**Product:** a floor-mounted, six-axis industrial robot arm for heavy handling

**Who needs it, and why**
- Car-body and metalwork plants that move welded frames between jigs and presses.
- Hoists and people are too slow for this work, and lighter robots can't lift the gripper and the part together.

**Goals and targets**
- Payload 210 kg, gripper included, rated with its centre at the tool face. State how far out it may lie.
- Reach 2,700 mm from the base axis to the wrist centre, all round the robot with no blind sector.
- Speed: at least 75°/s on the three main axes, 90°/s on wrist roll and tilt, and 160°/s at the tool.
- Wrist tilt at least ±110°; wrist roll and tool turn at least 300° each way.
- Repeatability ±0.2 mm.
- The straight wrist must enter a press opening 450 mm square.
- Mass at most 1,600 kg, for the plants' fork trucks.

**Duty and environment**
- Three shifts, with long holds at full stretch.
- Weld dust and water jets: IP65.

**Must fit**
- Pedestal: eight M24 anchors on a 966 mm circle, in pairs 15° apart centred at 50, 130, 230 and 310°; 20 mm locating pins at 0 and 90° on that circle.
- Tool face: ISO 9409-1-160-6-M10.
- Our 400 V cabinet with six servo drives.
- Air at 6 bar, 24 V and fieldbus must reach the arm for the gripper.

**Business**
- 1,000 a year.
- Factory cost aim: €24,000 without the cabinet.
- We are an established robot builder with machining, fabrication, paint and assembly halls. Contract suppliers cover forging, moulding, iron and light-metal foundry work, heat treatment, drives, bearings and cables.

## Design

**What full stretch costs**

The hard case is a long hold at full stretch. I call the axes A1 to A6 from the floor up. With three shifts to run, holding torque has to stay under each drive's rated torque; the peak is for acceleration.

I set the shoulder 350 mm ahead of A1 and 750 mm up, then a 1,250 mm link and an arm of 1,100 mm with a 55 mm drop. The reach is 350 + 1,250 + √(1,100² + 55²) = 2,701 mm. The tool face lies 230 mm past the wrist centre, so the payload alone loads A2 with 2,060 N x 2.58 m = 5.3 kNm. With link, arm and wrist I estimate 10.7 kNm.

**Where the wrist motors go**

Motors in the wrist would save the long shafts. But three of them weigh 38 kg. Moved from 0.36 m behind the elbow to 1.1 m ahead, they add 38 x 9.81 x 1.46 = 544 Nm to A3. I estimate that A3 already holds 4,010 Nm of its rated 4,400, so that layout fails. They would also crowd the 450 mm opening.

So the motors stand behind the elbow and drive three concentric shafts: a 45 mm tube for A4, a 30 mm tube for A5 and a 15 mm solid shaft for A6. The thinnest round section is the 12.2 mm neck of the A6 shaft, which sees 16 x 33,000 / (π x 12.2³) = 93 MPa at the motor's 33 Nm peak. At its keyseat 12 mm are left, which makes about 97 MPa before the notch. C45 yields in shear near 195 MPa, but fatigue at the keyseat isn't shown and has to be worked out before release. A small bearing inside the A5 tube steadies the shaft; I estimate whirl at 4,800 rpm against 3,000 in use, still to be tested.

No wire passes the wrist, so A4 and A6 can turn ±350°. The shafts are located in the wrist and float at the elbow, because over 40 K the aluminium arm grows about 11e-6 x 1,100 x 40 = 0.5 mm more than they do.

**Holding up the link**

A2 has 6,000 Nm rated, so 10.7 kNm needs help. A larger drive would add mass and cost on every robot. A coil spring at the link's heel is the plain alternative. The pins there move between 609 and 825 mm apart, and a spring that rises from 22.6 to 30 kN over those 216 mm needs more than 850 mm of deflection. It doesn't fit.

An oil cylinder with two nitrogen accumulators does. With a 63 mm bore and a 35 mm rod, 140 bar gives 2,155 mm² x 14 = 30 kN. At a 218 mm lever with the link level that is 6.6 kNm, which leaves the motor 4.1. With the link upright the cylinder's line passes 44 mm below the shoulder, so it pulls the wrong way. With the arm level the motor then holds about 4.0 + 22.6 x 0.044 = 5.0 kNm, still under its rated torque.

**Drives**

Repeatability asks for little backlash, so every axis has a bought cycloidal unit with its own output bearing. Motors run at 3,000 rpm, 3,300 at most.

| Axis | Ratio | Speed | Rated / peak |
|---|---|---|---|
| A1 | 211 | 86°/s | 4,700 / 12,000 Nm |
| A2 | 215 | 84°/s | 6,000 / 14,500 Nm |
| A3 | 212 | 84°/s | 4,400 / 11,000 Nm |
| A4 | 180 | 100°/s | 1,550 / 3,900 Nm |
| A5 | 163 | 110°/s | 1,400 / 3,700 Nm |
| A6 | 97 | 184°/s | 800 / 2,100 Nm |

A1 carries no weight about its own axis; its torque is for acceleration. The payload alone has 210 x 2.93² = 1,800 kg m², and I estimate 3,300 in all, so the peak gives 3.6 rad/s² and full speed in about 0.4 s. Its main bearings see roughly 10.7 + 715 kg x 9.81 x 0.35 m = 13 kNm of tilt, which the supplier must confirm.

A5 holds about 516 Nm with the payload at the tool face. Its unit sits between the fork's left cheek and the swing housing, and its painted case, 238 mm across, is the outer skin there. That saves a housing.

Friction carries the torque at the joints, and diamond pins only clock them. On A2, seventeen M16 screws at 110 kN hold 0.15 x 110 x (12 x 0.08 + 5 x 0.155) = 28.6 kNm against 14.5. On A5, twenty M10 at 42 kN hold 9.8 kNm against 3.7.

**Castings and the mass limit**

Base and column are ductile iron: they don't lift, and they want stiffness. Link, arm and fork are aluminium A356-T6. The link casting weighs about 110 kg; with the same walls in iron it would be near 290 and use up the whole 1,600 kg.

Welded boxes would need no patterns, but at 1,000 a year the seams, stress relief and machining would cost more than cored sand castings. The cost aim settles that. Sand casting asks for draft, 2° as a rule, 4 mm of stock on most milled faces, and cores for the closed boxes. The swing housing is iron, so that 22 M8 screws hold the A5 unit with only 14 mm of thread.

Shafts are C45, hardened where seals and needle bearings run. Sheet covers and brackets are laser-cut, and folded where they need it, without press tools; the cone over the base is spun and slit in two.

**Turning past a full circle**

A fixed stop on A1 costs its own width and leaves a blind sector. I use a trailing pawl instead: a dog under the column throws it from one buffer to the other, which leaves 186° each way. A2 and A3 meet polyurethane buffers 1° past their ranges, and A5 meets rubber ones at 126°.

**Cables and hoses**

Motor leads and tool lines rise through the hollow A1 unit. Over 1.2 m of free length, 185° is about 155° a metre. If only the 0.65 m along the axis took it, that would be 285, so I specify a grade for 360. The leads go on in conduits and under a cover on the link. Three air lines and one fieldbus line with 24 V end at a coupling plate on the arm.

**Assembly and service**

The column goes onto the base with its gear unit, then A2, the link and the counterbalance. The arm is built on a bench. So is the wrist, which slides into the arm with its shafts; the wrist motors and their belts follow. The cone's halves come off with the robot standing.

**Check against the brief**

- Payload: not shown yet. At the tool face A3 is only 9% under its rated torque, by estimate, so its load has to be worked out again from weighed parts. On today's figures it reaches its rated torque with the load centre (4,400 − 4,010) / 2,060 = 0.19 m further out; beyond that, holds at full stretch must be short.
- Reach 2,701 mm: met. Base turn ±185°: met.
- Speeds: met, as in the table, against 75, 90 and 160°/s.
- Tilt ±125°, roll and tool turn ±350°: met by the axes; a hose led past the wrist must have the slack for them.
- Opening: met. The straight wrist is 378 mm wide over its hose clip.
- Mass: met. The specified figure is 1,267 kg, but my sum by link is 371 + 505 + 45 + 219 + 155 + 131 = 1,426 kg of the 1,600 allowed, to be weighed. The specified figure must be corrected.
- Pedestal: met, with eight M24 holes on 2 x 483 = 966 mm at the angles asked, and both 20 mm pin holes. Tool face: met, with six M10 on 160 mm. Cabinet: six 400 V motors suit six drives, but whether these give 16.5 A, and 40 A at peak, is still to be asked. Air, 24 V and fieldbus: met as far as the arm; the hose past the wrist belongs to the cell.
- Repeatability, IP65 and three-shift life: to be tested.
- Cost: not costed, so the €24,000 stays open until every part is priced. Sand castings, sheet parts without press tools and the exposed A5 case serve it.

Weak spots, the first three still open:

- Fatigue at the A6 shaft's keyseat isn't worked out. If it falls short, the shaft needs a stronger steel.
- The wrist gear units' ratings need the supplier's confirmation.
- The link gives sideways, by an estimated 2.5 mm per kN with the load 1,250 mm out on the arm. If tests show that it settles too slowly, the link needs a stiffer section.
- The conduit loop over A3 is a wearing part.
- After a full-speed hit on the A1 stop, its pawl, pin and buffer are renewed.
- A4 and A6 have no hard stops.

design.py (build123d, millimetres) builds the pieces and their assembly, and ends with product, the parts list, where each made piece names the folder of its shop programs. Its other words: bodies: what moves as one, the first standing still; joins: how the copies of a body hold; joints: a tree, each at 0 in the pose drawn; stops: copies that meet at the end of a range; loops: pins that close a linkage; couples: gears, screws, belts and cables; followers: pushed along until they touch; order: each copy with the way it comes from, and how far; show: about six seconds of the product at work; stands: false if it is held, hung or bolted down; mounted: what a wall, door or bench holds; pushed: stays until it is moved on; part_of: the larger machine; yearly: how many are made in a year; spec: the ratings, loads, sizes and flows of such a product; drives: what moves each axis; tools: tool points with their payload; harnesses: wires and cables with their ends, holds and runs, cut to length; tolerances: datums, sizes and fits that matter, by piece. Part 1 of 5:

FILE: design.py
"""Six-axis industrial robot for 210 kg, floor mounted, 2,700 mm reach.

Each link has its own frame: X forward or along the link, Y to the robot's left, Z up.
A casting is its skin less its cored room; the piece is that casting less its listed cuts.
"""

from collections import defaultdict
from functools import cache
from itertools import accumulate
from math import acos, asin, atan2, cos, degrees, dist, log, pi, radians, sin, sqrt, tan
from typing import NamedTuple

from build123d import *


# ---------------------------------------------------------------- axes and pose
SHOULDER_X, SHOULDER_Z = 350, 750
LINK_LENGTH = 1250
ARM_LENGTH, ARM_DROP = 1100, 55
FLANGE_X = 230
BASE_HEADING = -3
POSE = {"A1": 87, "A2": -34.5, "A3": 60.5, "A4": 0, "A5": 64, "A6": 0}
# The controller ends each range; beyond it A1, A2, A3 and A5 run into buffers
RANGE = {"A1": (-185, 185), "A2": (-146, 0), "A3": (-119, 155), "A4": (-350, 350), "A5": (-125, 125), "A6": (-350, 350)}
OVERRUN = 1  # degrees from the end of a range to the buffer
# At these angles the pin of a gauge cartridge on one link drops into a notch in the next
MASTERING = {"A1": 0, "A2": -120, "A3": 90, "A4": -60, "A5": 90, "A6": 0}

# ---------------------------------------------------------------- shop sizes
STOCK = 4  # on the machined faces of castings
DRAFT = 2
SHAFT_FIT = {15: 0.011, 30: 0.017, 45: 0.02, 70: 0.024}  # m5: shafts are this much over their bearings and hubs
PLAY = 0.04  # pins and turned spigots are this much under size
PILOT, SPIGOT = 0.02, 0.012  # H7/h6: pilots are finished this much over size, and the spigots of motors and gear units are this much under
BOND = 0.03  # G7: bearing seats leave this much round the outer ring, for retaining compound
LEAD = 0.8  # lead-in chamfer
PITCH = {3: 0.5, 4: 0.7, 5: 0.8, 6: 1, 8: 1.25, 10: 1.5, 12: 1.75, 16: 2, 20: 2.5, 24: 3}
FINE = {10: 1, 12: 1.5, 16: 1.5, 20: 1.5}  # ports to ISO 9974, plugs to DIN 908, and bulkhead fittings
CLEAR = {3: 3.4, 4: 4.5, 5: 5.5, 6: 6.6, 8: 9, 10: 11, 12: 13.5, 16: 17.5, 20: 22, 24: 26}
HEAD = {3: 5.5, 4: 7, 5: 8.5, 6: 10, 8: 13, 10: 16, 12: 18, 16: 24, 20: 30}
SOCKET = {3: 2.5, 4: 3, 5: 4, 6: 5, 8: 6, 10: 8, 12: 10, 16: 14, 20: 17}
WASHER = {8: (8.4, 16, 1.6), 10: (10.5, 20, 2), 12: (13, 24, 2.5), 16: (17, 30, 3)}  # bore, outside, thickness
DRILL_POINT, LARGE_DRILL_POINT = 0.18, 0.3  # heights of a 140 and a 118 degree point, in diameters

O, X, Y, Z = Vector(0, 0, 0), Vector(1, 0, 0), Vector(0, 1, 0), Vector(0, 0, 1)


# ---------------------------------------------------------------- sketches and features
def frame(at, up):
    """The plane at a point that faces up; its x is X, or Y where it faces along X."""
    return Plane(at, x_dir=Y if abs(up.X) > 0.9 else (X - up * up.X), z_dir=up)


def polar(r, angle, centre=(0, 0)):
    return centre[0] + r * cos(radians(angle)), centre[1] + r * sin(radians(angle))


def ring(at, up, r, count, start=0):
    """Points on a pitch circle: so many at even steps, or at the listed angles."""
    angles = [start + 360 * k / count for k in range(count)] if isinstance(count, int) else count
    return [frame(at, up).from_local_coords(polar(r, a)) for a in angles]


def grid(at, up, us, vs):
    return [frame(at, up).from_local_coords((u, v)) for u in us for v in vs]


def outline(corners):
    """A sketch through corners (u, v) or (u, v, radius)."""
    points, turns = [Vector(*c[:2]) for c in corners], []
    for k, (p, corner) in enumerate(zip(points, corners)):
        a, b = (points[k - 1] - p).normalized(), (points[(k + 1) % len(points)] - p).normalized()
        if len(corner) < 3:
            turns.append([p])
            continue
        half, r = acos(a.dot(b)) / 2, corner[2]
        turns.append([p + a * (r / tan(half)), p + (a + b).normalized() * (r / sin(half) - r), p + b * (r / tan(half))])
    edges = []
    for turn, following in zip(turns, turns[1:] + turns[:1]):
        if len(turn) == 3:
            edges.append(Edge.make_three_point_arc(*turn))
        if (turn[-1] - following[0]).length > 1e-6:
            edges.append(Edge.make_line(turn[-1], following[0]))
    return Face(Wire(edges))


def oblong(u0, u1, v0, v1, r):
    return [(u0, v0, r), (u1, v0, r), (u1, v1, r), (u0, v1, r)]


def slot(width, slide):
    return oblong(-width / 2, width / 2, -width / 2 - slide, width / 2 + slide, width / 2)


def spun(corners, angle):
    """The same outline, turned about the origin."""
    return [(*polar(v, angle + 90, polar(u, angle)), *radius) for u, v, *radius in corners]


def inset(corners, by):
    """The corners of the same outline, so much smaller all round."""
    points = [Vector(*c[:2]) for c in corners]
    way = 1 if sum(a.cross(b).Z for a, b in zip(points, points[1:] + points[:1])) > 0 else -1
    moved = []
    for k, (p, corner) in enumerate(zip(points, corners)):
        a, b = (p - points[k - 1]).normalized(), (points[(k + 1) % len(points)] - p).normalized()
        q = p + Z.cross(a + b) * (way * by / (1 + a.dot(b)))
        convex = 1 if way * a.cross(b).Z > 0 else -1
        moved.append((q.X, q.Y, *(max(r - convex * by, 1) for r in corner[2:])))
    return moved


def side(y):
    """The sketch plane at y, with u along X and v along Z; it faces the robot's right."""
    return Plane.XZ.offset(-y)


def prism(plane, corners, height, mode=Mode.ADD):
    extrude(plane * outline(corners), height, dir=plane.z_dir, mode=mode)


def pad(plane, corners, height, draft=DRAFT, mode=Mode.ADD):
    """A boss or pocket that narrows by its draft from the plane on."""
    far = inset(corners, abs(height) * tan(radians(draft)))
    loft([plane * outline(corners), plane.offset(height) * outline(far)], ruled=True, mode=mode)


def round_solid(profile, at=O, up=Z):
    return frame(at, up).location * Solid.revolve(Plane.XZ * outline(profile), 360, Axis.Z)


def turned(profile, at=O, up=Z, mode=Mode.ADD):
    """Revolves a profile of (radius, height) about up."""
    add(round_solid(profile, at, up), mode=mode)


def tube(r0, r1, z0, z1):
    return [(r0, z0), (r1, z0), (r1, z1), (r0, z1)]


def faired(sections, closed=True):
    """Sketches for a smooth loft: one spline through the points of each (plane, points), all paced alike."""
    lead = sections[0][1]
    pace = [0, *accumulate(dist(a, b) for a, b in zip(lead, lead[1:] + lead[:closed]))]
    faces = []
    for plane, points in sections:
        spots = [plane.from_local_coords(p) for p in points]
        curve = Edge.make_spline(spots, periodic=closed, parameters=pace)
        faces.append(Face(Wire([curve] if closed else [curve, Edge.make_line(spots[-1], spots[0])])))
    return faces


def banded(near, far, count=12):
    """A straight loft between two faired sketches, its side in so many faces."""
    rims = [[sketch.edge().trim(k / count, (k + 1) / count) for k in range(count)] for sketch in (near, far)]
    return Solid(Shell([*(Face(Wire(rim)) for rim in rims), *map(Face.make_surface_from_curves, *rims)]))


def hull(rows, wall=0):
    """Sketches across X for rows (x, y0, y1, z0, z1, corner radius), drafted from y = 0; with wall, those of the room inside."""
    sections = []
    for x, y0, y1, z0, z1, r in rows:
        y0, y1, z0, z1, r = y0 + wall, y1 - wall, z0 + wall, z1 - wall, r - wall
        lean, mid = tan(radians(DRAFT)), (z0 + z1) / 2
        centres = [(y1 - r, z1 - r - lean * (y1 - r)), (y0 + r, z1 - r + lean * (y0 + r)),
                   (y0 + r, z0 + r - lean * (y0 + r)), (y1 - r, z0 + r + lean * (y1 - r))]
        fine = [(y1, mid)]
        for k, (centre, crown) in enumerate(zip(centres, [(0, z1), (y0, mid), (0, z0), (y1, mid)])):
            fine += [polar(r, 90 * k + a, centre) for a in range(3, 88, 2)] + [crown]
        rim = Wire.make_polygon(fine[:-1])
        sections.append((Plane.YZ.offset(x), [tuple(rim @ (k / 40))[:2] for k in range(40)]))
    return faired(sections)


class Seat(NamedTuple):
    """A milled round face or bore: its floor is at `at`, and it rises by depth. core: the hole that is there before."""
    at: tuple
    up: Vector
    d: float
    depth: float
    core: float = 0
    lead: float = 0

    def solids(self):
        r = self.d / 2
        mouth = [(r, self.depth - self.lead)] if self.lead else []
        return [round_solid([(0, 0), (r, 0), *mouth, (r + self.lead, self.depth), (0, self.depth)], self.at, self.up)]


class Flat(NamedTuple):
    """A milled face or pocket of any outline."""
    at: tuple
    up: Vector
    corners: list
    depth: float

    def solids(self):
        return [Solid.extrude(frame(self.at, self.up) * outline(self.corners), self.up * self.depth)]


class Holes(NamedTuple):
    """Drilled holes from the points down. thread: (diameter, length), coarse or fine; sink: (diameter, height) of a counterbore above them; sharp: a 118 degree point."""
    points: list
    up: Vector
    d: float
    depth: float
    thread: tuple = ()
    sink: tuple = ()
    reamed: bool = False
    sharp: bool = False
    fine: bool = False

    @property
    def pitch(self):
        return (FINE if self.fine else PITCH)[self.thread[0]]

    def solids(self):
        r = self.d / 2
        steps = [(0, -self.depth - (LARGE_DRILL_POINT if self.sharp or self.d >= 30 else DRILL_POINT) * self.d), (r, -self.depth)]
        if self.thread:
            steps += [(r, -self.thread[1]), (self.thread[0] / 2, -self.thread[1])]
        mouth = steps[-1][0]
        steps += [(mouth, 0), (self.sink[0] / 2, 0), (self.sink[0] / 2, self.sink[1])] if self.sink else [(mouth, 1)]
        hole = round_solid([*steps, (0, steps[-1][1])])
        return [place * hole for place in self.places()]

    def places(self, lift=0):
        return [frame(Vector(p) + self.up * lift, self.up).location for p in self.points]


def tapped(points, up, m, length, sink=()):
    return Holes(points, up, m - PITCH[m], length + 3 * PITCH[m], (m, length), sink)


def ported(points, up, m, length, sink=(), depth=None, sharp=False):
    """Fine threads for oil plugs and hydraulic fittings."""
    return Holes(points, up, m - FINE[m], depth or length + 4 * FINE[m], (m, length), sink, sharp=sharp, fine=True)


def cleared(points, up, m, depth, sunk=0, washer=False):
    seat = WASHER[m][1] + 1 if washer else HEAD[m] + (2 if m > 5 else 1)
    return Holes(points, up, CLEAR[m], depth + 1, sink=(seat, sunk) if sunk else ())


class DiamondPin(NamedTuple):
    """DIN 6321 C: a g6 head that is cut back to two lands, on a round n6 shank. It stands at r and angle from a spigot, and only clocks the joint."""
    d: float
    head: float
    land: float
    shank_d: float
    shank: float
    r: float
    angle: float

    def seat(self, at, up):
        """The reamed hole that grips the shank."""
        return Holes(ring(at, up, self.r, [self.angle]), up, self.shank_d, self.shank + 3, reamed=True)

    def socket(self, at, up, toward):
        """The reamed hole that takes the head, which points toward."""
        return Holes(ring(at, toward, self.r, [self.angle]), up, self.d, self.head + 2, reamed=True, sharp=self.d > 10)


def gauge_way(at, up, wall):
    """The thread of a gauge cartridge, drilled through for its pin."""
    return Holes([at], up, 8 - PITCH[8], wall + 1, (8, 12))


def zero_notch(at, up):
    """The cone of a drill's point, in which the gauge's pin reads lowest."""
    return Holes([at], up, 8, 0.5, sharp=True)


def machine(cuts):
    add([solid for cut in cuts.values() for solid in cut.solids()], mode=Mode.SUBTRACT, clean=False)


# ---------------------------------------------------------------- sizes shared between pieces
MAIN_MOTOR = dict(square=180, flange=190, length=232, cap=160, pilot=180, circle=215, screw=12, bore=28)
WRIST_MOTOR = dict(square=136, flange=142, length=215, cap=120, pilot=130, circle=165, screw=10, bore=15)
SHOULDER_MOTOR = dict(MAIN_MOTOR, square=196, flange=196, length=236)
BELT_MOTOR = dict(WRIST_MOTOR, bore=24, slide=3)  # A4 and A5 slide this far each way to tension their belts
MOTOR_FLANGE, ROTOR_NOSE, ROTOR_SOCKET = 14, 12, 40
# Screw rings of the gear units: radius, count or angles, first angle.
A1_CASE, A1_CARRIER = (230, 24), (160, 18, 10)
A2_CASE, A2_CARRIER, A2_HEEL = (222, 32), (80, 12, 15), (155, (150, 165, 180, 195, 210))
A3_CASE = (153, 24, 7.5)
A3_OUTER = (102, [group + a for group in (-65, 55, 175) for a in (-22.5, -7.5, 7.5, 22.5)])
A3_INNER = (76, [group + a for group in (-65, 55, 175) for a in (-20, 0, 20)])
A4_CASE, A4_CARRIER, ROOT_RING = (109, 24, 7.5), (66, 12, 15), (78, 12, 15)
A5_CASE, A5_CARRIER = (109, [22.5 + 15 * k for k in range(22)]), (78, 20)
A6_CASE, A6_CARRIER = (89, 16, 11.25), (61, 12, 15)
A4_PILOT_D, A6_PILOT_D, A6_PILOT_DEPTH = 202, 160, 30  # the pin rings of frame sizes 160 and 80
A2_PIN, A3_PIN, A5_PIN = DiamondPin(16, 13, 3.5, 8, 12, 130, 60), DiamondPin(12, 10, 2.5, 6, 9, 90, 120), DiamondPin(8, 10, 1.6, 6, 9, 110, 315)
STOP_BUFFER_D, STOP_BUFFER_T, STOP_HALF = 50, 25, 25  # the buffers of A1 to A3, and half the width of a stop block
STOP_FACE = STOP_HALF + STOP_BUFFER_T
SHORT_GAUGE, LONG_GAUGE, GAUGE_GAP = 14, 64, 2  # from a cartridge's seat to the next link, and what its pin leaves free at rest
TOOL_CLAMP = dict(bore=66, outer=124, width=44, height=64, screw=8, holes=[(0, -46), (0, 46)], foot=oblong(-16, 16, -55, 55, 8))
RIM_CLAMP = dict(TOOL_CLAMP, holes=[(-11, -46), (11, -46)], foot=oblong(-21, 21, -55, 15, 8))
CABLE_CLAMP = dict(bore=43, outer=84, width=32, height=44, screw=6, holes=[(0, -31), (0, 31)], foot=oblong(-10, 10, -38, 38, 8))


def motor_ring(motor, at, up):
    return ring(at, up, motor["circle"] / 2, 4, 45)


def clamp_place(at, along, up):
    """A conduit clamp's place: at is the middle of its foot, and the conduit runs along its x."""
    return Plane(at, x_dir=along, z_dir=up).location


def clamp_holes(clamp, places, length=20):
    points = [(place * Pos(*hole)).position for place in places for hole in clamp["holes"]]
    return tapped(points, places[0].z_axis.direction, clamp["screw"], length)


# ---------------------------------------------------------------- base
FOOT_R, FOOT_Z, DECK_Z = 505, 14, 106
A1_SEAT_Z = 165
PAD_ANGLES, ANCHOR_SPREAD, ANCHOR_R, ANCHOR_Z = (50, 130, 230, 310), 7.5, 483, 42
CONE_R, CONE_SLOPE, CONE_TOP, CONE_T = 455, 16.5, 308, 2
CONE_SEAMS, CONE_GAP = (35, 215), 3
CONE_SCREW_ANGLES, CONE_SCREW_Z = (3, 48, 138, 177), 122  # from each seam
BOX_TILT = 15
BOX = Pos(-520, 0, 18) * Rot(0, BOX_TILT, 0) * Plane(O, x_dir=-Y, z_dir=-X).location  # x to the right, y up, z out
BOX_OUT = BOX.z_axis.direction
BOX_SCREWS = [(u, v) for u in (-76, 76) for v in (30, 84)]
CABLE_WAY = oblong(-52, 52, 21, 73, 18)
# Trailing stop of A1: the column's dog throws a pawl over from one buffer to the other, which leaves 186 degrees each way.
# After 10 mm of squeeze the pawl lies between the dog's flank and an iron shoulder, and stands 27 mm above the dog's tip
PAWL_PIVOT, PAWL_T, PAWL_HALF, PAWL_REACH, PAWL_PIN = Vector(-300, 0, 152), 25, 25, 194, (20, 80)
PAWL_SWING, PAWL_HARD, PAWL_BUFFER, PAWL_SHOULDER, CHEEK_TOP = 25, 31, 95, 150, 290
DOG_Z, DOG_TIP, DOG_HALF, DOG_TAPER = 316, 14, 26, 9.5
A1_GAUGE = Vector(-347, 0, 387)
# Both bundles lie loose in a trough under the deck, so that they share the twist of A1 and draw out through the connector housing
TROUGH_ENDS, TROUGH_TABS, TROUGH_HALF, TROUGH_BRIM, TROUGH_FLOOR, TROUGH_SIDE, TROUGH_TOP = (-436, 70), (-395, -280), 60, 82, 8, 55, 95
TROUGH_T, TROUGH_BEND, TROUGH_SCREWS = 2, 3, [(x, y) for x in (-380, -295) for y in (-72, 72)]
DRAIN_ANGLE, DRAIN_Z, DRAIN_R, DRAIN_BOSS_R = 320, 149, 135, 248  # the oil of A1 leaves through its carrier
DRAIN_OUT = Vector(polar(1, DRAIN_ANGLE))


def cone_r(z):
    """The outside of the shroud."""
    return CONE_R - (z - DECK_Z) * tan(radians(CONE_SLOPE))


def cone_normal(angle):
    return Vector(*polar(cos(radians(CONE_SLOPE)), angle), sin(radians(CONE_SLOPE)))


def cone_point(angle, under=0, z=CONE_SCREW_Z):
    return Vector(*polar(cone_r(z), angle), z) - cone_normal(angle) * under


def pawl_cheek(way, along, swing=PAWL_SWING, gap=STOP_BUFFER_T):
    """A point of a face that lies so far beside the swung pawl, and the way it looks."""
    up, inward = Z.rotate(Axis.X, -way * swing), (-Y * way).rotate(Axis.X, -way * swing)
    return PAWL_PIVOT + up * along - inward * (PAWL_HALF + gap), inward


BASE_CUTS = {
    **{f"foot {k}": Flat(O, -Z, spun(oblong(402, 510, -114, 114, 12), -a), STOCK) for k, a in enumerate(PAD_ANGLES, 1)},
    "sleeve face": Seat((0, 0, 134), -Z, 160, STOCK + 1, 100),
    "sleeve bore": Seat((0, 0, 170), -Z, 110, 36, 100, LEAD),
    "sleeve screws": tapped(ring((0, 0, 134), -Z, 66, 4, 45), -Z, 6, 12),
    "carrier screws": cleared(ring((0, 0, 133), -Z, *A1_CARRIER), -Z, 16, 36, 6),
    "gear face": Seat((0, 0, A1_SEAT_Z), Z, 440, STOCK, 100),
    "gear pilot": Seat((0, 0, A1_SEAT_Z - 8), Z, 200 + PILOT, 8, 100, LEAD),
    "anchors": Holes(ring((0, 0, ANCHOR_Z), Z, ANCHOR_R, [a + s * ANCHOR_SPREAD for a in PAD_ANGLES for s in (-1, 1)]), Z, 26, 43, sink=(45, 4)),
    "locating holes": Holes(ring((0, 0, ANCHOR_Z), Z, ANCHOR_R, (0, 90)), Z, 20, 30, sink=(36, 4), reamed=True),
    "box screws": tapped([(BOX * Pos(*p)).position for p in BOX_SCREWS], BOX_OUT, 8, 16),
    **{f"shroud screw {a}": tapped([cone_point(a, CONE_T + 0.1)], cone_normal(a), 6, 12) for a in (seam + a for seam in CONE_SEAMS for a in CONE_SCREW_ANGLES)},
    "pawl pin": Holes([PAWL_PIVOT - X * 64], -X, PAWL_PIN[0], 104, reamed=True),
    **{f"buffer {k}": tapped([at], up, 10, 16) for k, (at, up) in enumerate((pawl_cheek(way, PAWL_BUFFER) for way in (1, -1)), 1)},
    "zero notch": zero_notch(A1_GAUGE - Z * LONG_GAUGE, Z),
    "trough screws": tapped([(x, y, TROUGH_TOP) for x, y in TROUGH_SCREWS], -Z, 6, 19),
    "drain": ported([DRAIN_OUT * DRAIN_BOSS_R + Z * DRAIN_Z], DRAIN_OUT, 16, 20, depth=DRAIN_BOSS_R - DRAIN_R + 7, sharp=True),
    "drain way": Holes([DRAIN_OUT * DRAIN_R + Z * A1_SEAT_Z], Z, 10, A1_SEAT_Z - DRAIN_Z),
}


@cache
def base_skin():
    lip = cone_r(DECK_Z) - (CONE_T + 0.1) / cos(radians(CONE_SLOPE))
    lip_top = lip - 32 * tan(radians(CONE_SLOPE))
    with BuildPart() as part:
        # Foot ring, lip for the shroud, deck and gear pedestal
        turned([(51, A1_SEAT_Z + STOCK), (208, A1_SEAT_Z + STOCK), (275, 112, 20), (418, 112, 5), (422, 138, 4), (lip_top, 138, 3),
                (lip, DECK_Z), (464, DECK_Z, 5), (FOOT_R - 1, 48, 10), (FOOT_R, FOOT_Z), (462, FOOT_Z), (446, 52, 20), (418, 95, 20),
                (262, 95, 20), (215, 130, 20), (50, 130)])
        for angle in (0, 40, 60, 90, 120, 140, 160, 200, 220, 240, 270, 300, 320):  # ribs
            pad(Plane.XY.rotated((0, 0, angle)).offset(104), oblong(252, 463, -9, 9, 3), -70)
        for angle in PAD_ANGLES:
            turn = Plane.XY.rotated((0, 0, angle))
            pad(turn.offset(100), [(408, -112, 12), (446, -112, 12), (462, 0, 300), (446, 112, 12), (408, 112, 12)], FOOT_Z - 100)
            pad(turn.offset(62), oblong(420, 474, -108, 108, 6), FOOT_Z - 61)
            pad(turn.offset(FOOT_Z + 1), [(412, -105, 10), (489, -105, 10), (501, 0, 300), (489, 105, 10), (412, 105, 10)], -(FOOT_Z + 1 + STOCK))
            pad(turn.offset(DECK_Z + 1), [(443, -108, 22), (540, -112, 5), (540, 112, 5), (443, 108, 22), (457, 0, 380)], ANCHOR_Z + 2 - DECK_Z, mode=Mode.SUBTRACT)
        for angle in (0, 90):
            pad(Plane.XY.rotated((0, 0, angle)).offset(DECK_Z + 1), oblong(456, 540, -27, 27, 24), ANCHOR_Z + 2 - DECK_Z, mode=Mode.SUBTRACT)
        # Cheeks and ears for the pawl, the post for the zero notch, and the boss of the drain
        deck = Plane((PAWL_PIVOT.X, 0, 108))
        loft([deck * outline(oblong(-28, 28, -168, 168, 8)), deck.offset(CHEEK_TOP - deck.origin.Z) * outline(oblong(-24, 24, -146, 146, 8))])
        cheek = [pawl_cheek(1, -14), pawl_cheek(1, PAWL_BUFFER + STOP_BUFFER_D / 2 + 3), *(pawl_cheek(1, along, PAWL_HARD, 0) for along in (PAWL_SHOULDER, PAWL_REACH))]
        prism(Plane.YZ.offset(PAWL_PIVOT.X - 30), [(way * p.Y, p.Z) for way in (1, -1) for p, _ in cheek[::way]], 60, Mode.SUBTRACT)
        for x0, x1 in ((-44, -13), (13, 40)):
            pad(deck, oblong(x0, x1, -36, 36, 6), 76, 1.2)
        pad(deck, oblong(-64, -30, -22, 22, 8), A1_GAUGE.Z - LONG_GAUGE - deck.origin.Z, 1.2)
        pad(Plane.XY.rotated((0, 0, DRAIN_ANGLE)).offset(130), oblong(195, DRAIN_BOSS_R - 0.5, -20, 20, 6), 34, 1.2)
        # Lug for the connector housing
        rise, face = 108, BOX.position.X + (FOOT_Z - BOX.position.Z) * tan(radians(BOX_TILT))
        loft([Plane.XY.offset(FOOT_Z) * outline(oblong(face, -466, -104, 104, 6)),
              Plane.XY.offset(FOOT_Z + rise) * outline(oblong(face + rise * tan(radians(BOX_TILT)), -468, -100, 100, 6))])
    return part.part


@cache
def base_room():
    with BuildPart() as part:
        prism(Plane(BOX).offset(40), CABLE_WAY, -150)
    return part.part


def make_base():
    with BuildPart() as part:
        add(base_skin())
        add(base_room(), mode=Mode.SUBTRACT)
        machine(BASE_CUTS)
    return part.part


# ---------------------------------------------------------------- rotating column
RIM_R, RIM_Z, COLUMN_DECK_Z = 472, 314, 406
A1_FACE_Z, A1_MOTOR_Z = 335, 420
A1_MODULE, A1_PINION_TEETH, A1_GEAR_TEETH, A1_MOTOR_ANGLE = 3, 17, 95, 110
A1_MOTOR = Vector(*polar(A1_MODULE * (A1_PINION_TEETH + A1_GEAR_TEETH) / 2, A1_MOTOR_ANGLE), A1_MOTOR_Z)
BELL_Y, A2_MOTOR_Y, BELL_MOUTH_R = 45, 76, 180
SHOULDER = Vector(SHOULDER_X, 0, SHOULDER_Z)
BALANCER_Y, TAIL_Y = -160, -350
PIVOT = Vector(-465, BALANCER_Y, 604)
PIN_D, PIN_GROOVE_R, EYE_WIDTH = 40, 17.5, 44
TAIL_THREADS, SIDE_THREADS = (-463, -303), (-52, 108)  # for the fork lift slots
TAIL_BOSSES = (-480, -370, -260)
# The inner lug of the pivot is a web that runs down to the rim, and forward over the screw ring of A1
INNER_LUG = [(-550, 380), (-466, 380), (-448, 318), (-70, 380), (-70, 402), (-417, 520, 40), (-419, 652, 44), (-509, 652, 44)]
WEB_Y, WEB_T, WEB = 40, 18, [(-436, 328), (-330, 380), (-105, 388), (-118, 640, 30), (-340, 590, 80), (-428, 490, 60)]  # between the balancer and the well of the A1 motor
# Tower sections: y; the bell's centre and radius; foot of the chin; height and end of the back.
TOWER = [(BELL_Y - STOCK, 350, 750, 254, 362, 706, -335), (120, 350, 750, 250, 345, 703, -332), (190, 350, 750, 232, 316, 700, -326),
         (245, 348, 749, 200, 280, 696, -312), (290, 312, 722, 168, 244, 688, -285), (320, 240, 655, 118, 205, 664, -245)]
RIM_CLAMPS = [clamp_place((*polar(r, a), z), (*polar(1, a - 90), 0), Z) for r, a, z in ((452, 122, 346), (442, 100, 346), (452, -8, 348))]
COLUMN_CABLE_CLAMP = clamp_place((320, -5, 398), -Y, Z)
# The bundles rise along A1 to a twin clamp on the tie bar; a second clamp on its folded arm holds the motor leads where they part
TIE_Z, TIE_BAR_T, TIE_BAR_BEND, TIE_ARM_X, LOOM_SINK, TIE_BAR_SCREWS = 780, 6, 8, 76, 8, [(98, 590), (98, 690)]
TWIN_CLAMP = dict(ways={"tool": -22, "motors": 22}, half=58, height=52, width=40)
LOOM_CLAMP = dict(ways={"motors": 0}, half=34, height=52, width=40)
TWIN_SEAT = Plane((2, BELL_Y - STOCK - TIE_BAR_T, TIE_Z), x_dir=X, z_dir=-Y)
LOOM_SEAT = Plane((TIE_ARM_X, 170, TIE_Z - 40), x_dir=Y, z_dir=-X)
A2_STOP_ANGLE, A2_STOP_R, A2_STOP_Y = 247, 270, -39
A2_GAUGE = Vector(37, -70, 262)  # on the link
A2_NOTCH = SHOULDER + A2_GAUGE.rotate(Axis.Y, MASTERING["A2"]) + Y * LONG_GAUGE


def buffer_thread(centre, angle, r, aside, way):
    """The thread for a buffer that stands beside a radius of a level axis and looks round the axis."""
    out, across = X.rotate(Axis.Y, -angle), Z.rotate(Axis.Y, -angle)
    return tapped([centre + out * r + across * aside], across * way, 10, 16)


COLUMN_CUTS = {
    "gear face": Seat((0, 0, A1_FACE_Z), -Z, 520, STOCK + 1, 390),
    "gear pilot": Seat((0, 0, A1_FACE_Z + 10), -Z, 416 + PILOT, 10, 400, LEAD),
    "A1 case screws": tapped(ring((0, 0, A1_FACE_Z), -Z, *A1_CASE), -Z, 16, 32),
    "seal face": Seat((0, 0, COLUMN_DECK_Z - 2), Z, 148, 22, 114),
    "seal seat": Seat((0, 0, COLUMN_DECK_Z - 14), Z, 130, 12, 114, LEAD),
    "A1 motor face": Flat(A1_MOTOR, Z, oblong(-99, 99, -99, 99, 12), STOCK + 1),
    "A1 motor pilot": Seat(A1_MOTOR - Z * 5, Z, MAIN_MOTOR["pilot"] + PILOT, 5, 70, LEAD),
    "A1 motor screws": tapped(motor_ring(MAIN_MOTOR, A1_MOTOR, Z), Z, 12, 24),
    "rim clamp screws": clamp_holes(RIM_CLAMP, RIM_CLAMPS, 16),
    "cable clamp screws": clamp_holes(CABLE_CLAMP, [COLUMN_CABLE_CLAMP], 14),
    "gauge": gauge_way(A1_GAUGE, Z, 58),
    "A1 oil plug": ported([(40, -120, COLUMN_DECK_Z - 2)], Z, 16, 24, (26, 4)),
    "bell face": Seat(SHOULDER + (6, BELL_Y, 6), -Y, 510, STOCK + 1, 350),
    "bell pilot": Seat(SHOULDER + Y * (BELL_Y + 7), -Y, 380 + PILOT, 7, 368, LEAD),
    "A2 case screws": tapped(ring(SHOULDER + Y * BELL_Y, -Y, *A2_CASE), -Y, 16, 24),
    "tie bar screws": tapped([(x, BELL_Y - STOCK, z) for x, z in TIE_BAR_SCREWS], -Y, 8, 16),
    "zero notch": zero_notch(A2_NOTCH, -Y),
    **{f"buffer {k}": buffer_thread(SHOULDER + Y * A2_STOP_Y, A2_STOP_ANGLE, A2_STOP_R, way * STOP_HALF, way) for k, way in ((1, -1), (2, 1))},
    "A2 seal seat": Seat(SHOULDER + Y * (A2_MOTOR_Y - 4), -Y, 72, 19, 66, LEAD),
    "pivot face": Seat((PIVOT.X, TAIL_Y - 2, PIVOT.Z), -Y, 90, STOCK + 1),
    "pivot bore": Holes([(PIVOT.X, TAIL_Y - 2, PIVOT.Z)], -Y, PIN_D, 258, reamed=True),
    "pin screw": tapped([PIVOT + (0, -100, 46)], Z, 10, 31),
    "right fork slot screws": tapped([(x, TAIL_Y - 4, 433) for x in TAIL_THREADS], -Y, 20, 22, (50, 6)),
    "A2 motor face": Seat(SHOULDER + Y * A2_MOTOR_Y, Y, 270, STOCK + 1, 168),
    "A2 motor pilot": Seat(SHOULDER + Y * (A2_MOTOR_Y - 5), Y, MAIN_MOTOR["pilot"] + PILOT, 5, 168, LEAD),
    "A2 motor screws": tapped(motor_ring(MAIN_MOTOR, SHOULDER + Y * A2_MOTOR_Y, Y), Y, 12, 28),
    "A2 oil plugs": ported(ring(SHOULDER + Y * A2_MOTOR_Y, Y, 118, (-74, 74)), Y, 16, 28),
    "left fork slot screws": tapped([(x, 328, 484) for x in SIDE_THREADS], Y, 20, 32, (34, 8)),
    "holder thread": tapped([(-208, 326, 630)], Y, 12, 16, (34, 4)),
}


def tower(sections, wall=0):
    rows = []
    for y, cx, cz, r, foot, back, rear in sections:
        r, foot, back, rear = r - wall, foot - 1.3 * wall, back - wall, rear + wall
        chin, nape = polar(r, -38, (cx, cz)), polar(r, 130, (cx, cz))
        rows.append((side(y), [(foot - 30, 325), ((foot + chin[0]) / 2 - 12, (345 + chin[1]) / 2), chin, *(polar(r, a, (cx, cz)) for a in (-5, 28, 62, 96)), nape,
                               (nape[0] - 125, 0.62 * back + 0.38 * nape[1]), (rear + 235, back + 10), (rear + 80, back), (rear + 18, back - 35),
                               (rear + 6, back - 120), (rear, 450), (rear, 325)]))
    return faired(rows, closed=False)


@cache
def column_skin():
    with BuildPart() as part:
        turned([(0, RIM_Z), (RIM_R, RIM_Z, 4), (RIM_R, 333, 6), (425, 338, 40), (350, 384, 120), (240, COLUMN_DECK_Z, 200), (0, COLUMN_DECK_Z)])
        loft(tower(TOWER))
        for x in SIDE_THREADS:
            pad(side(290), oblong(x - 26, x + 26, 440, 690, 24), -42, 12)
        pad(side(285), oblong(-250, -165, 480, 680, 38), -43, 8)
        pad(side(285), oblong(SIDE_THREADS[0] - 60, SIDE_THREADS[1] + 40, 418, 462, 16), -45, 14)
        # Tail: shelf, outer cheek with its boss, inner lug, and the lug under it
        pad(side(-90), [(-566, 364, 12), (-420, 364, 60), (-330, 330), (-150, 335), (-150, 385), (-566, 398, 8)], 232, 1)
        pad(side(TAIL_Y + 32), [(-582, 358, 28), (-330, 360, 60), (-260, 322), (60, 322), (60, 370), (-135, 388, 200), (-220, 466, 200), (-432, 696, 45), (-522, 690, 40)], 32, 6)
        turned([(0, 0), (44, 0), (48, 140), (40, 140), (38, 171), (0, 171)], PIVOT - Y * (EYE_WIDTH / 2 + 3), -Y)
        pad(side(BALANCER_Y + 60), INNER_LUG, 35)
        turned(tube(0, 14, 0, 220), PIVOT, -Y, Mode.SUBTRACT)
        for x in TAIL_THREADS:
            pad(side(TAIL_Y + 10), oblong(x - 28, x + 28, 405, 461, 12), 18, 8)
        pad(side(-275), [(-392, 372), (-378, 318, 8), (-335, 318, 8), (-322, 372)], 52)
        for x in TAIL_BOSSES:
            turned([(0, -14), (13, -14), (12, 8, 3), (0, 8)], (x, TAIL_Y + 2, 372), -Y)
        for place in RIM_CLAMPS:
            pad(Plane(place).offset(RIM_Z + 2 - place.position.Z), oblong(-27, 27, -60, 17, 12), place.position.Z - RIM_Z - 2)
            pad(Plane(place), oblong(-25, 25, -58, 20, 10), 22, -12, Mode.SUBTRACT)
        pad(Plane(COLUMN_CABLE_CLAMP).offset(-35), oblong(-20, 20, -43, 43, 15), 35)
        prism(side(WEB_Y), WEB, WEB_T)
        # Pad on the bell, boss on the nape, and the boss of the A1 gauge
        pad(Plane.XY.offset(960), oblong(318, 382, 110, 190, 16), 44, 12)
        turned([(0, 0), (20, 0), (15, 50, 5), (0, 50)], (215, 205, 875))
        turned([(0, -16), (16, -16), (15, 0), (0, 0)], A1_GAUGE)
        # Block for the buffers of A2, and the peg with its zero notch
        head = spun([(305, -STOP_HALF), (250, -STOP_HALF), (250, STOP_HALF), (305, STOP_HALF)], A2_STOP_ANGLE)
        prism(side(BELL_Y + 5), [(155, 395), *((SHOULDER_X + u, SHOULDER_Z + v) for u, v in head), (270, 395)], BELL_Y + 5 - A2_STOP_Y + STOP_BUFFER_D / 2)
        turned([(0, 0), (10, 0), (12, 52), (0, 52)], A2_NOTCH, Y)
    return part.part


@cache
def column_room():
    inner = [(A2_MOTOR_Y + STOCK, *TOWER[0][1:]), *TOWER[1:3], (238, *TOWER[3][1:]), (278, *TOWER[4][1:]), (302, *TOWER[5][1:])]
    with BuildPart() as part:
        loft(tower(inner, 17))
        # The well of the A1 motor, open at the top but for a roof over its rear corner
        for rear, front, left, height in ((-200, 86, 278, 600), (-400, -100, 120, 600), (-292, -100, 277, 330), (-400, -100, 215, 329)):
            prism(Plane.XY.offset(330), oblong(rear, front, 0, left, 35), height)
        prism(side(380), oblong(-420, -215, 330, 488, 25), 200)  # arch for the tool lines
        turned([(0, 300), (700, 300), (700, 341), (425, 341, 40), (350, 387, 120), (240, COLUMN_DECK_Z + 3, 200), (0, COLUMN_DECK_Z + 3)], mode=Mode.SUBTRACT)
        prism(side(WEB_Y), WEB, WEB_T, Mode.SUBTRACT)
        pad(Plane(RIM_CLAMPS[0]).offset(-20), oblong(-30, 30, -63, 63, 20), 26, mode=Mode.SUBTRACT)
        pad(frame(A1_MOTOR - Z * 40, Z), oblong(-98, 98, -98, 98, 16), 40 + STOCK, mode=Mode.SUBTRACT)
        turned([(196, 0), (260, 0), (260, 22), (204, 22, 6)], SHOULDER + Y * (A2_MOTOR_Y - 6), Y, Mode.SUBTRACT)
        turned(tube(0, 18, -16, STOCK + 2), A1_GAUGE, Z, Mode.SUBTRACT)
        turned([(0, 0), (185, 0), (185, BELL_Y + 8), (33, BELL_Y + 8), (33, A2_MOTOR_Y - 6), (85, A2_MOTOR_Y - 6), (85, 150), (BELL_MOUTH_R, 150), (BELL_MOUTH_R, 380), (0, 380)],
               SHOULDER, Y)
        turned(tube(0, 24, 30, 110), COLUMN_CABLE_CLAMP.position + Z * CABLE_CLAMP["height"], Y)
    return part.part


def dog_section(z, half):
    """The dog narrows outward, so that its flank lies flat on the pawl at the hard stop."""
    sides = [(x, half - (x + PAWL_PIVOT.X) * tan(radians(DOG_TAPER))) for x in (266, 322)]
    return Plane.XY.offset(z) * outline([(x, way * y, 4) for way in (-1, 1) for x, y in sides[::-way]])


@cache
def column_underside():
    """The hollow under the deck, with the gear chamber and the dog"""
    with BuildPart() as part:
        turned([(0, 280), (412, 280), (410, 326, 8), (345, 367, 100), (258, 384, 10), (252, A1_FACE_Z - STOCK), (203, A1_FACE_Z - STOCK),
                (201, 384, 5), (57, 384), (57, 450), (0, 450)])
        turned(tube(0, 35, -50, 30), A1_MOTOR)
        for place in RIM_CLAMPS:
            prism(Plane(place).offset(-26), oblong(-23, 23, -62, -30, 12), 46, Mode.SUBTRACT)
        flank = (DOG_HALF - DOG_TIP) / tan(radians(PAWL_HARD))
        loft([dog_section(DOG_Z, DOG_TIP), dog_section(DOG_Z + flank, DOG_HALF), dog_section(390, DOG_HALF)], ruled=True, mode=Mode.SUBTRACT)
        prism(Plane.XY.offset(A1_FACE_Z + 5), oblong(245, 275, -28, 28, 4), 50, Mode.SUBTRACT)
        turned([(0, -58), (11, -58), (15, 0), (0, 0)], A1_GAUGE, Z, Mode.SUBTRACT)
    return part.part


def make_column():
    with BuildPart() as part:
        add(column_skin())
        add(column_room(), mode=Mode.SUBTRACT)
        add(column_underside(), mode=Mode.SUBTRACT)
        machine(COLUMN_CUTS)
    return part.part


# ---------------------------------------------------------------- link
HUB_R, HUB_Y, HUB_BACK_Y, A2_FACE_Y = 240, -10, -122, -85
A3_FACE_Y, LINK_PARTING_Y, HEAD_FLOOR_Y, WING_Y, RIDGE_Y = -201, -197, -241, -265, -325
ELBOW = Vector(LINK_LENGTH, 0, 0)
HORN = Vector(-70, BALANCER_Y, 208)
LINK_STATIONS = (80, 220, 400, 620, 850, 1070)
# Link sections: y; the head's radius; the back and the belly at each station; the heel's inset.
LINK_ROWS = [(-80, 138, (158, 122, 108, 126, 128, 130), (-246, -241, -212, -176, -151, -138), 4),
             (LINK_PARTING_Y, 142, (162, 126, 112, 130, 132, 134), (-250, -245, -216, -180, -155, -142), 0),
             (-275, 139, (130, 102, 97, 115, 122, 130), (-218, -205, -172, -136, -116, -128), 8),
             (-330, 135, (55, 50, 62, 78, 94, 118), (-118, -92, -70, -54, -50, -102), 30)]
LINK_INNER_FACE = [(150, -100), (250, -135), (390, -162), (635, -186), (900, -195), (1080, A3_FACE_Y + STOCK)]
CHANNEL = Pos(525, 0, 2) * Rot(0, -4, 0)  # the middle of the cable channel
# Pockets of the inner face: floor, corners. Past them the link is a closed box, for stiffness in torsion
LINK_POCKETS = [(-256, [(372, 8, 9), (348, 84, 12), (205, 98, 12), (228, 32, 20), (315, -14, 30)]),
                (-256, [(552, 66, 10), (548, 106, 10), (366, 86, 10), (390, 14, 10)]),
                (-256, [(760, 66, 10), (760, 112, 10), (566, 108, 10), (570, 68, 10)]),
                (-245, [(440, -40, 12), (428, 8, 12), (380, -8, 10), (384, -34, 10)]),
                (-250, [(760, -56, 14), (760, 50, 14), (565, 52, 40), (446, 14, 14), (460, -48, 14), (565, -62, 40)]),
                (-256, [(296, -26, 5), (226, 12, 6), (212, -88, 6)]),
                (-240, [(385, -52, 14), (305, -46, 30), (196, -128, 40), (122, -216, 8), (250, -214, 90), (394, -184, 14)]),
                (-240, [(549, -77, 12), (403, -56, 12), (412, -180, 12), (555, -156, 12)]),
                (-240, [(760, -72, 12), (567, -78, 12), (573, -153, 12), (760, -132, 12)])]
LINK_TUNNEL = [(745, -248, -212, -52, 46), (775, -248, -212, -52, 46), (802, -252, -204, -104, 92), (885, -252, -200, -112, 88),
               (918, -224, -200, -116, 88), (1046, -217, -198, -108, 92)]  # x, y from and to, z from and to
HUB_HOLLOWS = [(-130, -242, [(-60, -50, 8), (-84, -115, 20), (-22, -192, 30), (92, -216, 14), (194, -98, 12), (194, -62, 8), (154, -62, 8), (150, -94, 8), (70, -94, 20), (30, -50, 8)]),
               (-130, -242, [(40, 42, 8), (196, 42, 12), (184, 96, 20), (70, 124, 30), (0, 124, 20), (-20, 70, 8)]),
               (-230, -286, [(102, 46, 10), (340, 46, 10), (340, 72, 10), (102, 82, 10)]), (-122, -158, oblong(70, 190, -90, 50, 12)),
               (-180, -243, [(-136, 205, 41), (-26, 72, 8), (96, 100, 8), (48, 162, 60), (-84, 274, 41)]),
               (-150, -184, oblong(168, 201, -72, 52, 10)), (-152, -233, oblong(114, 202, 18, 54, 10)),
               (-220, -258, oblong(152, 240, 19, 52, 10)), (-245, -304, [(153, 32, 8), (256, 39, 6), (256, 60, 6), (153, 64, 8)]),
               (-236, -270, [(100, -108, 8), (154, -108, 8), (154, -74, 8), (224, -72, 8), (218, -98, 12), (136, -168, 8), (100, -168, 8)]),
               (-236, -272, [(382, -66, 12), (280, -72, 28), (178, -160, 8), (386, -118, 12)]),
               (-236, -272, [(546, -78, 10), (406, -66, 10), (410, -114, 10), (548, -104, 10)]),
               (-236, -274, [(570, -76, 10), (750, -60), (892, -40, 10), (892, -80, 10), (750, -90), (571, -102, 10)])]
LINK_TOOL_CLAMPS = [clamp_place((x, HEAD_FLOOR_Y, z), X, -Y) for x, z in ((108, -28), (1022, 40))]
LINK_CABLE_CLAMPS = [clamp_place((0, -158, 0), X, -Y), clamp_place((1075, HEAD_FLOOR_Y, -46), X, -Y)]
LINK_EARTH = Vector(968, HEAD_FLOOR_Y, -30)
CHANNEL_FLOOR_Y, CLIP_TAB, CLIP_RING_X, CLIP_LIFT = -272, 4, 22, 8
CLIP_BORES = {"Lead clip": 24, "Line clip": 40}  # they hold the motor leads and the tool lines off the casting and apart
CHANNEL_CLIPS = {piece: [CHANNEL * clamp_place((first + 170 * k, CHANNEL_FLOOR_Y, v), X, -Y) for k in range(3)] for piece, first, v in zip(CLIP_BORES, (-90, -50), (-21, 15))}
COVER_SCREWS = [(u, v) for u in (-360, -120, 120, 360) for v in (-50, 50)]
HOLDER_BOSSES = [(215, -98), (370, -86), (205, 58), (360, 68)]  # for extra cable holders
A3_GAUGE, A3_BOSS_R = Vector(-230, -137, 0), 166  # from the elbow

LINK_CUTS = {
    "A2 face": Seat((0, A2_FACE_Y, 0), Y, 380, STOCK + 1),
    "A2 pilot": Seat((0, A2_FACE_Y - 8, 0), Y, 120 + PILOT, 8, 0, LEAD),
    "A3 face": Seat(ELBOW + Y * A3_FACE_Y, Y, 340, STOCK + 2),
    "A3 pilot": Seat(ELBOW + Y * (A3_FACE_Y - 8), Y, 110 + PILOT, 8, 0, LEAD),
    "cover face": Flat((0, RIDGE_Y, 0), -Y, oblong(90, 1060, -165, 135, 42), STOCK + 1),
    "cover screws": tapped([(CHANNEL * Pos(u, RIDGE_Y, v)).position for u, v in COVER_SCREWS], -Y, 6, 12),
    "A2 screws": cleared([p for r in (A2_CARRIER, A2_HEEL) for p in ring(Y * (HUB_BACK_Y + 2), -Y, *r)], -Y, 16, 35, STOCK, washer=True),
    "A3 screws": cleared([p for r in (A3_OUTER, A3_INNER) for p in ring(ELBOW + Y * (HEAD_FLOOR_Y + 10), -Y, *r)], -Y, 12, 30, 16, washer=True),
    "A2 pin": A2_PIN.seat(Y * A2_FACE_Y, Y),
    "A3 pin": A3_PIN.seat(ELBOW + Y * A3_FACE_Y, Y),
    "A2 gauge": gauge_way(A2_GAUGE, -Y, HUB_Y - A2_GAUGE.Y),
    "A3 gauge": gauge_way(ELBOW + A3_GAUGE, -X, 58),
    "holder threads": tapped([(x, RIDGE_Y, z) for x, z in HOLDER_BOSSES], -Y, 8, 14),
    **{f"tool clamp face {k}": Flat(p.position, -Y, oblong(-24, 24, -58, 58, 11), STOCK + 1) for k, p in enumerate(LINK_TOOL_CLAMPS, 1)},
    **{f"cable clamp face {k}": Flat(p.position, -Y, oblong(-20, 20, -42, 42, 11), STOCK + 1) for k, p in enumerate(LINK_CABLE_CLAMPS, 1)},
    "tool clamp screws": clamp_holes(TOOL_CLAMP, LINK_TOOL_CLAMPS, 16),
    "cable clamp screws": clamp_holes(CABLE_CLAMP, LINK_CABLE_CLAMPS, 14),
    "horn face": Seat((HORN.X, WING_Y + 2, HORN.Z), -Y, 64, 6),
    "horn bore": Holes([(HORN.X, WING_Y + 2, HORN.Z)], -Y, PIN_D, 177, reamed=True),
    "pin screw": tapped([HORN + (0, 50, 50)], Z, 10, 35),
    "earth face": Flat(LINK_EARTH, -Y, oblong(-12, 30, -12, 12, 11), STOCK + 1),
    "earth screw": tapped([LINK_EARTH], -Y, 6, 13),
    "channel clips": tapped([place.position for places in CHANNEL_CLIPS.values() for place in places], -Y, 6, 10),
}


def cable_ramp(wall):
    """The groove in which the motor cables climb from the hub into the channel, or with wall the metal round it"""
    with BuildPart() as part:
        prism(Plane.XY.offset(-46 - wall), [(60, -172 + wall), (130, -176 + wall, 60), (200, -222 + wall, 90), (400, -276 + wall), (400, -300), (60, -300)], 50 + 2 * wall)
    return part.part


@cache
def link_skin():
    ramp, ramp_wall = cable_ramp(0), cable_ramp(13)
    rows = [(side(y), [(-108 + heel, 30), (-35 + heel, 122 - 2.5 * heel), *zip(LINK_STATIONS, back), *(polar(r, a, (LINK_LENGTH, 0)) for a in range(90, -91, -36)),
                       *zip(LINK_STATIONS[::-1], belly[::-1]), (-45 + heel, -222 + 3 * heel), (-118 + heel, -105 + heel)]) for y, r, back, belly, heel in LINK_ROWS]
    faces = faired(rows)
    band = banded(*faces[:2])
    with BuildPart() as pockets:
        for floor, corners in LINK_POCKETS:
            pad(side(-95), inset(corners, -2), -95 - floor, 1.5)
        add(ramp_wall, mode=Mode.SUBTRACT)
    with BuildPart() as rooms:
        pad(Plane(CHANNEL * side(-335).location), oblong(-425, 435, -41, 41, 6), -335 - CHANNEL_FLOOR_Y)
        add(ramp)
        loft([Plane.YZ.offset(x) * outline(oblong(*sides, 9)) for x, *sides in LINK_TUNNEL], ruled=True)
        turned([(0, HUB_BACK_Y), (98, HUB_BACK_Y, 4), (105, -335), (0, -335)], O, Y)
        for y0, y1, corners in HUB_HOLLOWS:
            prism(side(y0), corners, y0 - y1)
    with BuildPart() as part:
        add(band)
        loft(faces[1:])
        with BuildSketch(Plane.XY):
            with BuildLine():
                Spline(*LINK_INNER_FACE)
                Polyline(LINK_INNER_FACE[-1], (1420, A3_FACE_Y + STOCK), (1420, -292), (1160, -296), (945, RIDGE_Y - STOCK), (125, RIDGE_Y - STOCK),
                         (62, WING_Y), (-150, WING_Y), (-150, LINK_INNER_FACE[0][1]), LINK_INNER_FACE[0])
            make_face()
        extrude(amount=300, both=True, mode=Mode.INTERSECT)
        add(pockets.part, mode=Mode.SUBTRACT)
        turned([(0, HUB_BACK_Y), (205, HUB_BACK_Y, 20), (HUB_R + 2, -70, 20), (HUB_R, HUB_Y, 4), (203, HUB_Y, 3), (200, A2_FACE_Y + STOCK, 6), (0, A2_FACE_Y + STOCK)], O, Y)
        prism(side(-236), oblong(-150, -36, 30, 130, 5), 60, Mode.SUBTRACT)
        # Horn and inner lug for the balancer's eye, and the pocketed lug on the back
        pad(side(BALANCER_Y - EYE_WIDTH / 2 - 3), [(-30, 40, 5), (150, 60, 5), (60, 172, 90), (-86, 296, 56), (-156, 206, 56)], 82)
        turned([(0, 0), (48, 0, 4), (52, 48), (0, 48)], HORN + Y * (EYE_WIDTH / 2 + 3), Y)
        pad(side(-160), [(108, 110, 3), (200, 110, 3), (176, 165, 30), (174, 236, 8), (128, 236, 8)], -52)
        pad(side(-107), oblong(136, 166, 160, 224, 7), 17, mode=Mode.SUBTRACT)
        for x, z in HOLDER_BOSSES:
            turned([(0, -55), (19, -55), (16, 3), (0, 3)], (x, RIDGE_Y, z), -Y)
        # Lugs that meet the buffers of A2, the thicker neck, and the block between the buffers of A3
        for way, limit, y in zip((-1, 1), RANGE["A2"], (HUB_Y - 4, HUB_Y - 13)):
            lug = [(225, way * STOP_FACE), (281, way * STOP_FACE, 4), (263, way * 108, 14), (185, way * 140)]
            prism(side(y), spun(lug, A2_STOP_ANGLE + limit + way * OVERRUN), y - A2_GAUGE.Y)
        pad(side(-200), [(752, -134, 30), (1082, -126, 30), (1082, 120, 30), (752, 120, 30)], -24, 40)
        prism(side(-120), oblong(LINK_LENGTH + A3_GAUGE.X, LINK_LENGTH - 172, -STOP_HALF, STOP_HALF, 3), 80)
        # Cable channel, hollows of the hub, and the troughs at the channel's ends
        add(rooms.part, mode=Mode.SUBTRACT)
        turned(tube(0, 43, EYE_WIDTH / 2 + 3, 90), HORN, -Y)
        turned(tube(0, 14, 0, 120), HORN, -Y, Mode.SUBTRACT)
        pad(side(-335), oblong(-220, -20, -94, 52, 10), -335 - HUB_BACK_Y, mode=Mode.SUBTRACT)
        pad(side(-335), oblong(40, 139, -96, 40, 10), -335 - HEAD_FLOOR_Y + STOCK, mode=Mode.SUBTRACT)
        nose = [(*polar(127 * sqrt(2), a, (LINK_LENGTH, 0)), 114) for a in (-45, 45)]
        pad(side(-335), [(912, -62, 30), (1170, -120, 300), *nose, (935, 104, 14)], -335 - HEAD_FLOOR_Y + STOCK, mode=Mode.SUBTRACT)
        pad(side(HUB_BACK_Y + 1), oblong(-19, 19, -42, 42, 12), HUB_BACK_Y + 1 - LINK_CABLE_CLAMPS[0].position.Y + STOCK)
        turned([(0, 0), (56, 0), (50, 18, 12), (34, 25, 20), (0, 25)], ELBOW + Y * HEAD_FLOOR_Y, -Y)
        turned([(0, -10), (46, -10), (40, 34, 16), (0, 36)], ELBOW + Y * A3_FACE_Y, -Y, Mode.SUBTRACT)
    return part.part


def make_link():
    with BuildPart() as part:
        add(link_skin())
        machine(LINK_CUTS)
    return part.part


# ---------------------------------------------------------------- arm
ARM_REAR, ARM_FRONT, ARM_WALL, TUBE_R = -255, 550, 12, 120
A3_BOSS_Y, A3_MOTOR_Y = -150, 100
MOTOR_PITCH = 168
MOTOR_ZS = {"A4": MOTOR_PITCH - ARM_DROP, "A6": -ARM_DROP, "A5": -MOTOR_PITCH - ARM_DROP}
BULKHEAD_X = -168
ARM_ROWS = [(ARM_REAR - STOCK, -80, 80, -310, 200, 44), (-120, -84, 84, -286, 188, 52), (30, -94, 94, -244, 166, 68), (180, -110, 110, -202, 132, 92),
            (320, -120, 120, -180, 86, 113), (440, -121, 121, -176, 68, 120), (ARM_FRONT + STOCK, -TUBE_R, TUBE_R, -175, 65, TUBE_R)]
LOAD_PADS = ((-203, 204), (198, 156))
ACCESS = Vector(409, 122, -ARM_DROP)
PLATE_PAD = Vector(245, 124, -40)
SHELF_Z = 62
BELT_HATCH = Vector(-202, 80, -ARM_DROP)  # to the set screws of both tube pulleys, and to the belts
# Where the link's block stands when it meets a buffer, and on which side
A3_STOPS = [(180 + limit + way * OVERRUN, way) for way, limit in zip((-1, 1), RANGE["A3"])]
A3_STOP_R, A3_STOP_Y = 202, -146
ARM_TOOL_CLAMPS = [clamp_place((345, y, SHELF_Z + 8), Y, Z) for y in (-181, -90)]
ARM_CABLE_CLAMPS = [clamp_place((240, -165, SHELF_Z + 8), Y, Z), clamp_place((-150, 88, 135), Vector(-1, 0, -0.5).normalized(), Y)]

ARM_CUTS = {
    "gear face": Seat((0, A3_BOSS_Y, 0), -Y, 350, STOCK + 1, 250),
    "gear pilot": Seat((0, A3_BOSS_Y + 20, 0), -Y, 280 + PILOT, 20, 268, LEAD),
    "A3 case screws": tapped(ring((0, A3_BOSS_Y, 0), -Y, *A3_CASE), -Y, 10, 25),
    "seal seat": Seat((0, -70, 0), -Y, 72, 12, 66, LEAD),
    "side plug": ported([(265, -120, -55)], -Y, 16, 20, (44, 8)),
    **{f"buffer {k}": buffer_thread(Y * A3_STOP_Y, angle, A3_STOP_R, way * STOP_FACE, -way) for k, (angle, way) in enumerate(A3_STOPS, 1)},
    "zero notch": zero_notch((A3_GAUGE + X * LONG_GAUGE).rotate(Axis.Y, -MASTERING["A3"]), -X.rotate(Axis.Y, -MASTERING["A3"])),
    "eye": Holes([(22, -17, -302)], -Y, 16, 35),
    "A3 motor face": Flat((0, A3_MOTOR_Y, 0), Y, oblong(-104, 104, -104, 104, 12), 8),
    "A3 motor pilot": Seat((0, A3_MOTOR_Y - 5, 0), Y, MAIN_MOTOR["pilot"] + PILOT, 5, 70, LEAD),
    "A3 motor screws": tapped(motor_ring(MAIN_MOTOR, (0, A3_MOTOR_Y, 0), Y), Y, 12, 33),
    "access face": Seat(ACCESS, Y, 116, 8),
    "access hole": Seat(ACCESS - Y * 28, Y, 84, 28, 0, LEAD),
    "hatch face": Seat(BELT_HATCH, Y, 58, STOCK + 1),
    "belt hatch": Seat(BELT_HATCH - Y * 14, Y, 44, 14),
    "plate face": Flat(PLATE_PAD, Y, oblong(-32, 32, -70, 70, 11), STOCK + 1),
    "plate screws": tapped(grid(PLATE_PAD, Y, [0], (-40, 40)), Y, 10, 22),
    "clamp face": Seat(ARM_CABLE_CLAMPS[1].position, Y, 96, STOCK + 1),
    "clamp screws": clamp_holes(CABLE_CLAMP, ARM_CABLE_CLAMPS[1:], 21),
    "motor face": Flat((ARM_REAR, 0, -ARM_DROP), -X, oblong(-100, 100, -280, 280, 42), STOCK + 1),
    "A6 motor pilot": Seat((ARM_REAR + 24, 0, MOTOR_ZS["A6"]), -X, WRIST_MOTOR["pilot"] + PILOT, 24, 120, LEAD),
    **{f"{axis} motor guide": Flat((ARM_REAR + 24, 0, MOTOR_ZS[axis]), -X, slot(BELT_MOTOR["pilot"] + 0.4, BELT_MOTOR["slide"]), 24) for axis in ("A4", "A5")},
    "wrist motor screws": tapped([p for z in MOTOR_ZS.values() for p in motor_ring(WRIST_MOTOR, (ARM_REAR, 0, z), -X)], -X, 10, 26),
    "tube bearing seat": Seat((BULKHEAD_X + 20, 0, -ARM_DROP), -X, 52 - 0.04, 20, 0, LEAD),  # R6, for a drawn cup in aluminium
    "tube passage": Seat((BULKHEAD_X + 25, 0, -ARM_DROP), -X, 48, 5),
    "wrist face": Seat((ARM_FRONT, 0, -ARM_DROP), X, 260, STOCK + 1, 100),
    "wrist pilot": Seat((ARM_FRONT - 8, 0, -ARM_DROP), X, 120 + PILOT, 8, 108, LEAD),
    "wrist screws": tapped(ring((ARM_FRONT, 0, -ARM_DROP), X, *ROOT_RING), X, 12, 32),
    **{f"load pad {k}": Flat((x, 0, z), Z, oblong(-30, 30, -70, 70, 11), STOCK + 1) for k, (x, z) in enumerate(LOAD_PADS, 1)},
    "load threads": tapped([(x, y, z) for x, z in LOAD_PADS for y in (-36, 36)], Z, 12, 12),
    "A3 oil plug": ported([(0, -106, 161)], Z, 16, 35, (26, 8)),
    "shelf face": Flat((345, -95, SHELF_Z), Z, oblong(-68, 80, -35, 32, 11), 40),
    "shelf screws": clamp_holes(TOOL_CLAMP, [Pos(0, 0, -8) * ARM_TOOL_CLAMPS[1]], 16),
}


@cache
def arm_skin():
    with BuildPart() as part:
        loft(hull(ARM_ROWS))
        turned([(0, 10), (158, 10), (A3_BOSS_R + 1, 90, 200), (A3_BOSS_R, -A3_BOSS_Y + STOCK), (0, -A3_BOSS_Y + STOCK)], O, -Y)
        pad(side(60), oblong(-101, 101, -101, 101, 16), 60 - A3_MOTOR_Y - STOCK)
        turned([(0, -30), (58, -30), (54, STOCK), (0, STOCK)], ACCESS, Y)
        turned([(0, 95), (26, 95), (21, 124), (0, 124)], (265, 0, -55), -Y)
        pad(frame(PLATE_PAD - Y * 30, Y), oblong(-24, 24, -62, 62, 18), 30 + STOCK)
        pad(Plane(ARM_CABLE_CLAMPS[1]).offset(-30), oblong(-20, 20, -44, 44, 15), 30 + STOCK)
        for x, z in LOAD_PADS:
            pad(Plane.XY.offset(z - 55), oblong(x - 24, x + 24, -60, 60, 23), 55 + STOCK, 4)
        pad(side(-40), oblong(280, 410, 10, SHELF_Z + STOCK, 12), 72)
        for angle, way in A3_STOPS:
            prism(side(-40), spun([(130, way * STOP_FACE), (228, way * STOP_FACE, 3), (218, way * 82, 8), (120, way * 100)], angle), -40 - A3_BOSS_Y - 2)
            prism(side(A3_STOP_Y), spun([(172, way * STOP_FACE), (228, way * STOP_FACE, 3), (218, way * 82, 8), (172, way * 82, 3)], angle), STOP_BUFFER_D / 2)
        for way in (1, -1):  # fin with an eye
            pad(side(0), [(-20, -230), (-12, -345, 16), (70, -305, 40), (120, -235, 90), (220, -180)], 17 * way, 5)
    return part.part


@cache
def arm_room():
    """The belt chamber, the hollow of the arm and the gear unit's room"""
    with BuildPart() as part:
        loft(hull(ARM_ROWS, ARM_WALL))
        for x0, x1 in ((ARM_REAR - 20, ARM_REAR + 22), (BULKHEAD_X, BULKHEAD_X + 24), (ARM_FRONT - 28, ARM_FRONT + 20)):
            prism(Plane.YZ.offset(x0), oblong(-200, 200, -400, 300, 5), x1 - x0, Mode.SUBTRACT)
        turned([(0, 66), (150, 66, 8), (162, 120), (0, 120)], O, -Y, Mode.SUBTRACT)
        prism(side(120), oblong(-97, 97, -97, 97, 16), 46, Mode.SUBTRACT)
        for x, z in LOAD_PADS:
            prism(Plane.XY.offset(z - 24), oblong(x - 16, x + 16, -75, 75, 8), 40, Mode.SUBTRACT)
        prism(side(-53), oblong(267, 435, SHELF_Z - 11, 110, 12), 72, Mode.SUBTRACT)
        for point in ARM_CUTS["shelf screws"].points:
            turned(tube(0, 11, -27, 0), point, Z, Mode.SUBTRACT)
        prism(side(130), oblong(222, 268, -100, 20, 18), 38, Mode.SUBTRACT)
        turned([(0, -150), (33, -150), (33, 82), (132, 82, 8), (135, 200), (0, 200)], O, -Y)
        turned(tube(0, 55, -40, 60), (ARM_FRONT, 0, -ARM_DROP), X)
        for z in MOTOR_ZS.values():
            turned(tube(0, 61, -60, 24), (ARM_REAR, 0, z), X)
    return part.part


def make_arm():
    with BuildPart() as part:
        add(arm_skin())
        add(arm_room(), mode=Mode.SUBTRACT)
        machine(ARM_CUTS)
    return part.part


# ---------------------------------------------------------------- wrist fork; its frame is at the wrist centre
FORK_REAR = -406
CROSS_X = {"A5": -308, "A6": -228}  # the bevel shafts
CHEEK_R, CHEEK_Y, A5_FACE_Y = 103, 172, 136
# The gear unit of A5 lies between the left cheek and the swing housing: a drum round its pin ring, and a neck round its output bearing
A5_DRUM_R, A5_DRUM_Y, A5_NECK_R = 119, 96, 101
CHEEK_BACK_Y, HOLLOW_R, HOLLOW_END_X = A5_FACE_Y + 2, A5_NECK_R + 3, -52  # the left arm is hollowed round the neck, and open toward the front
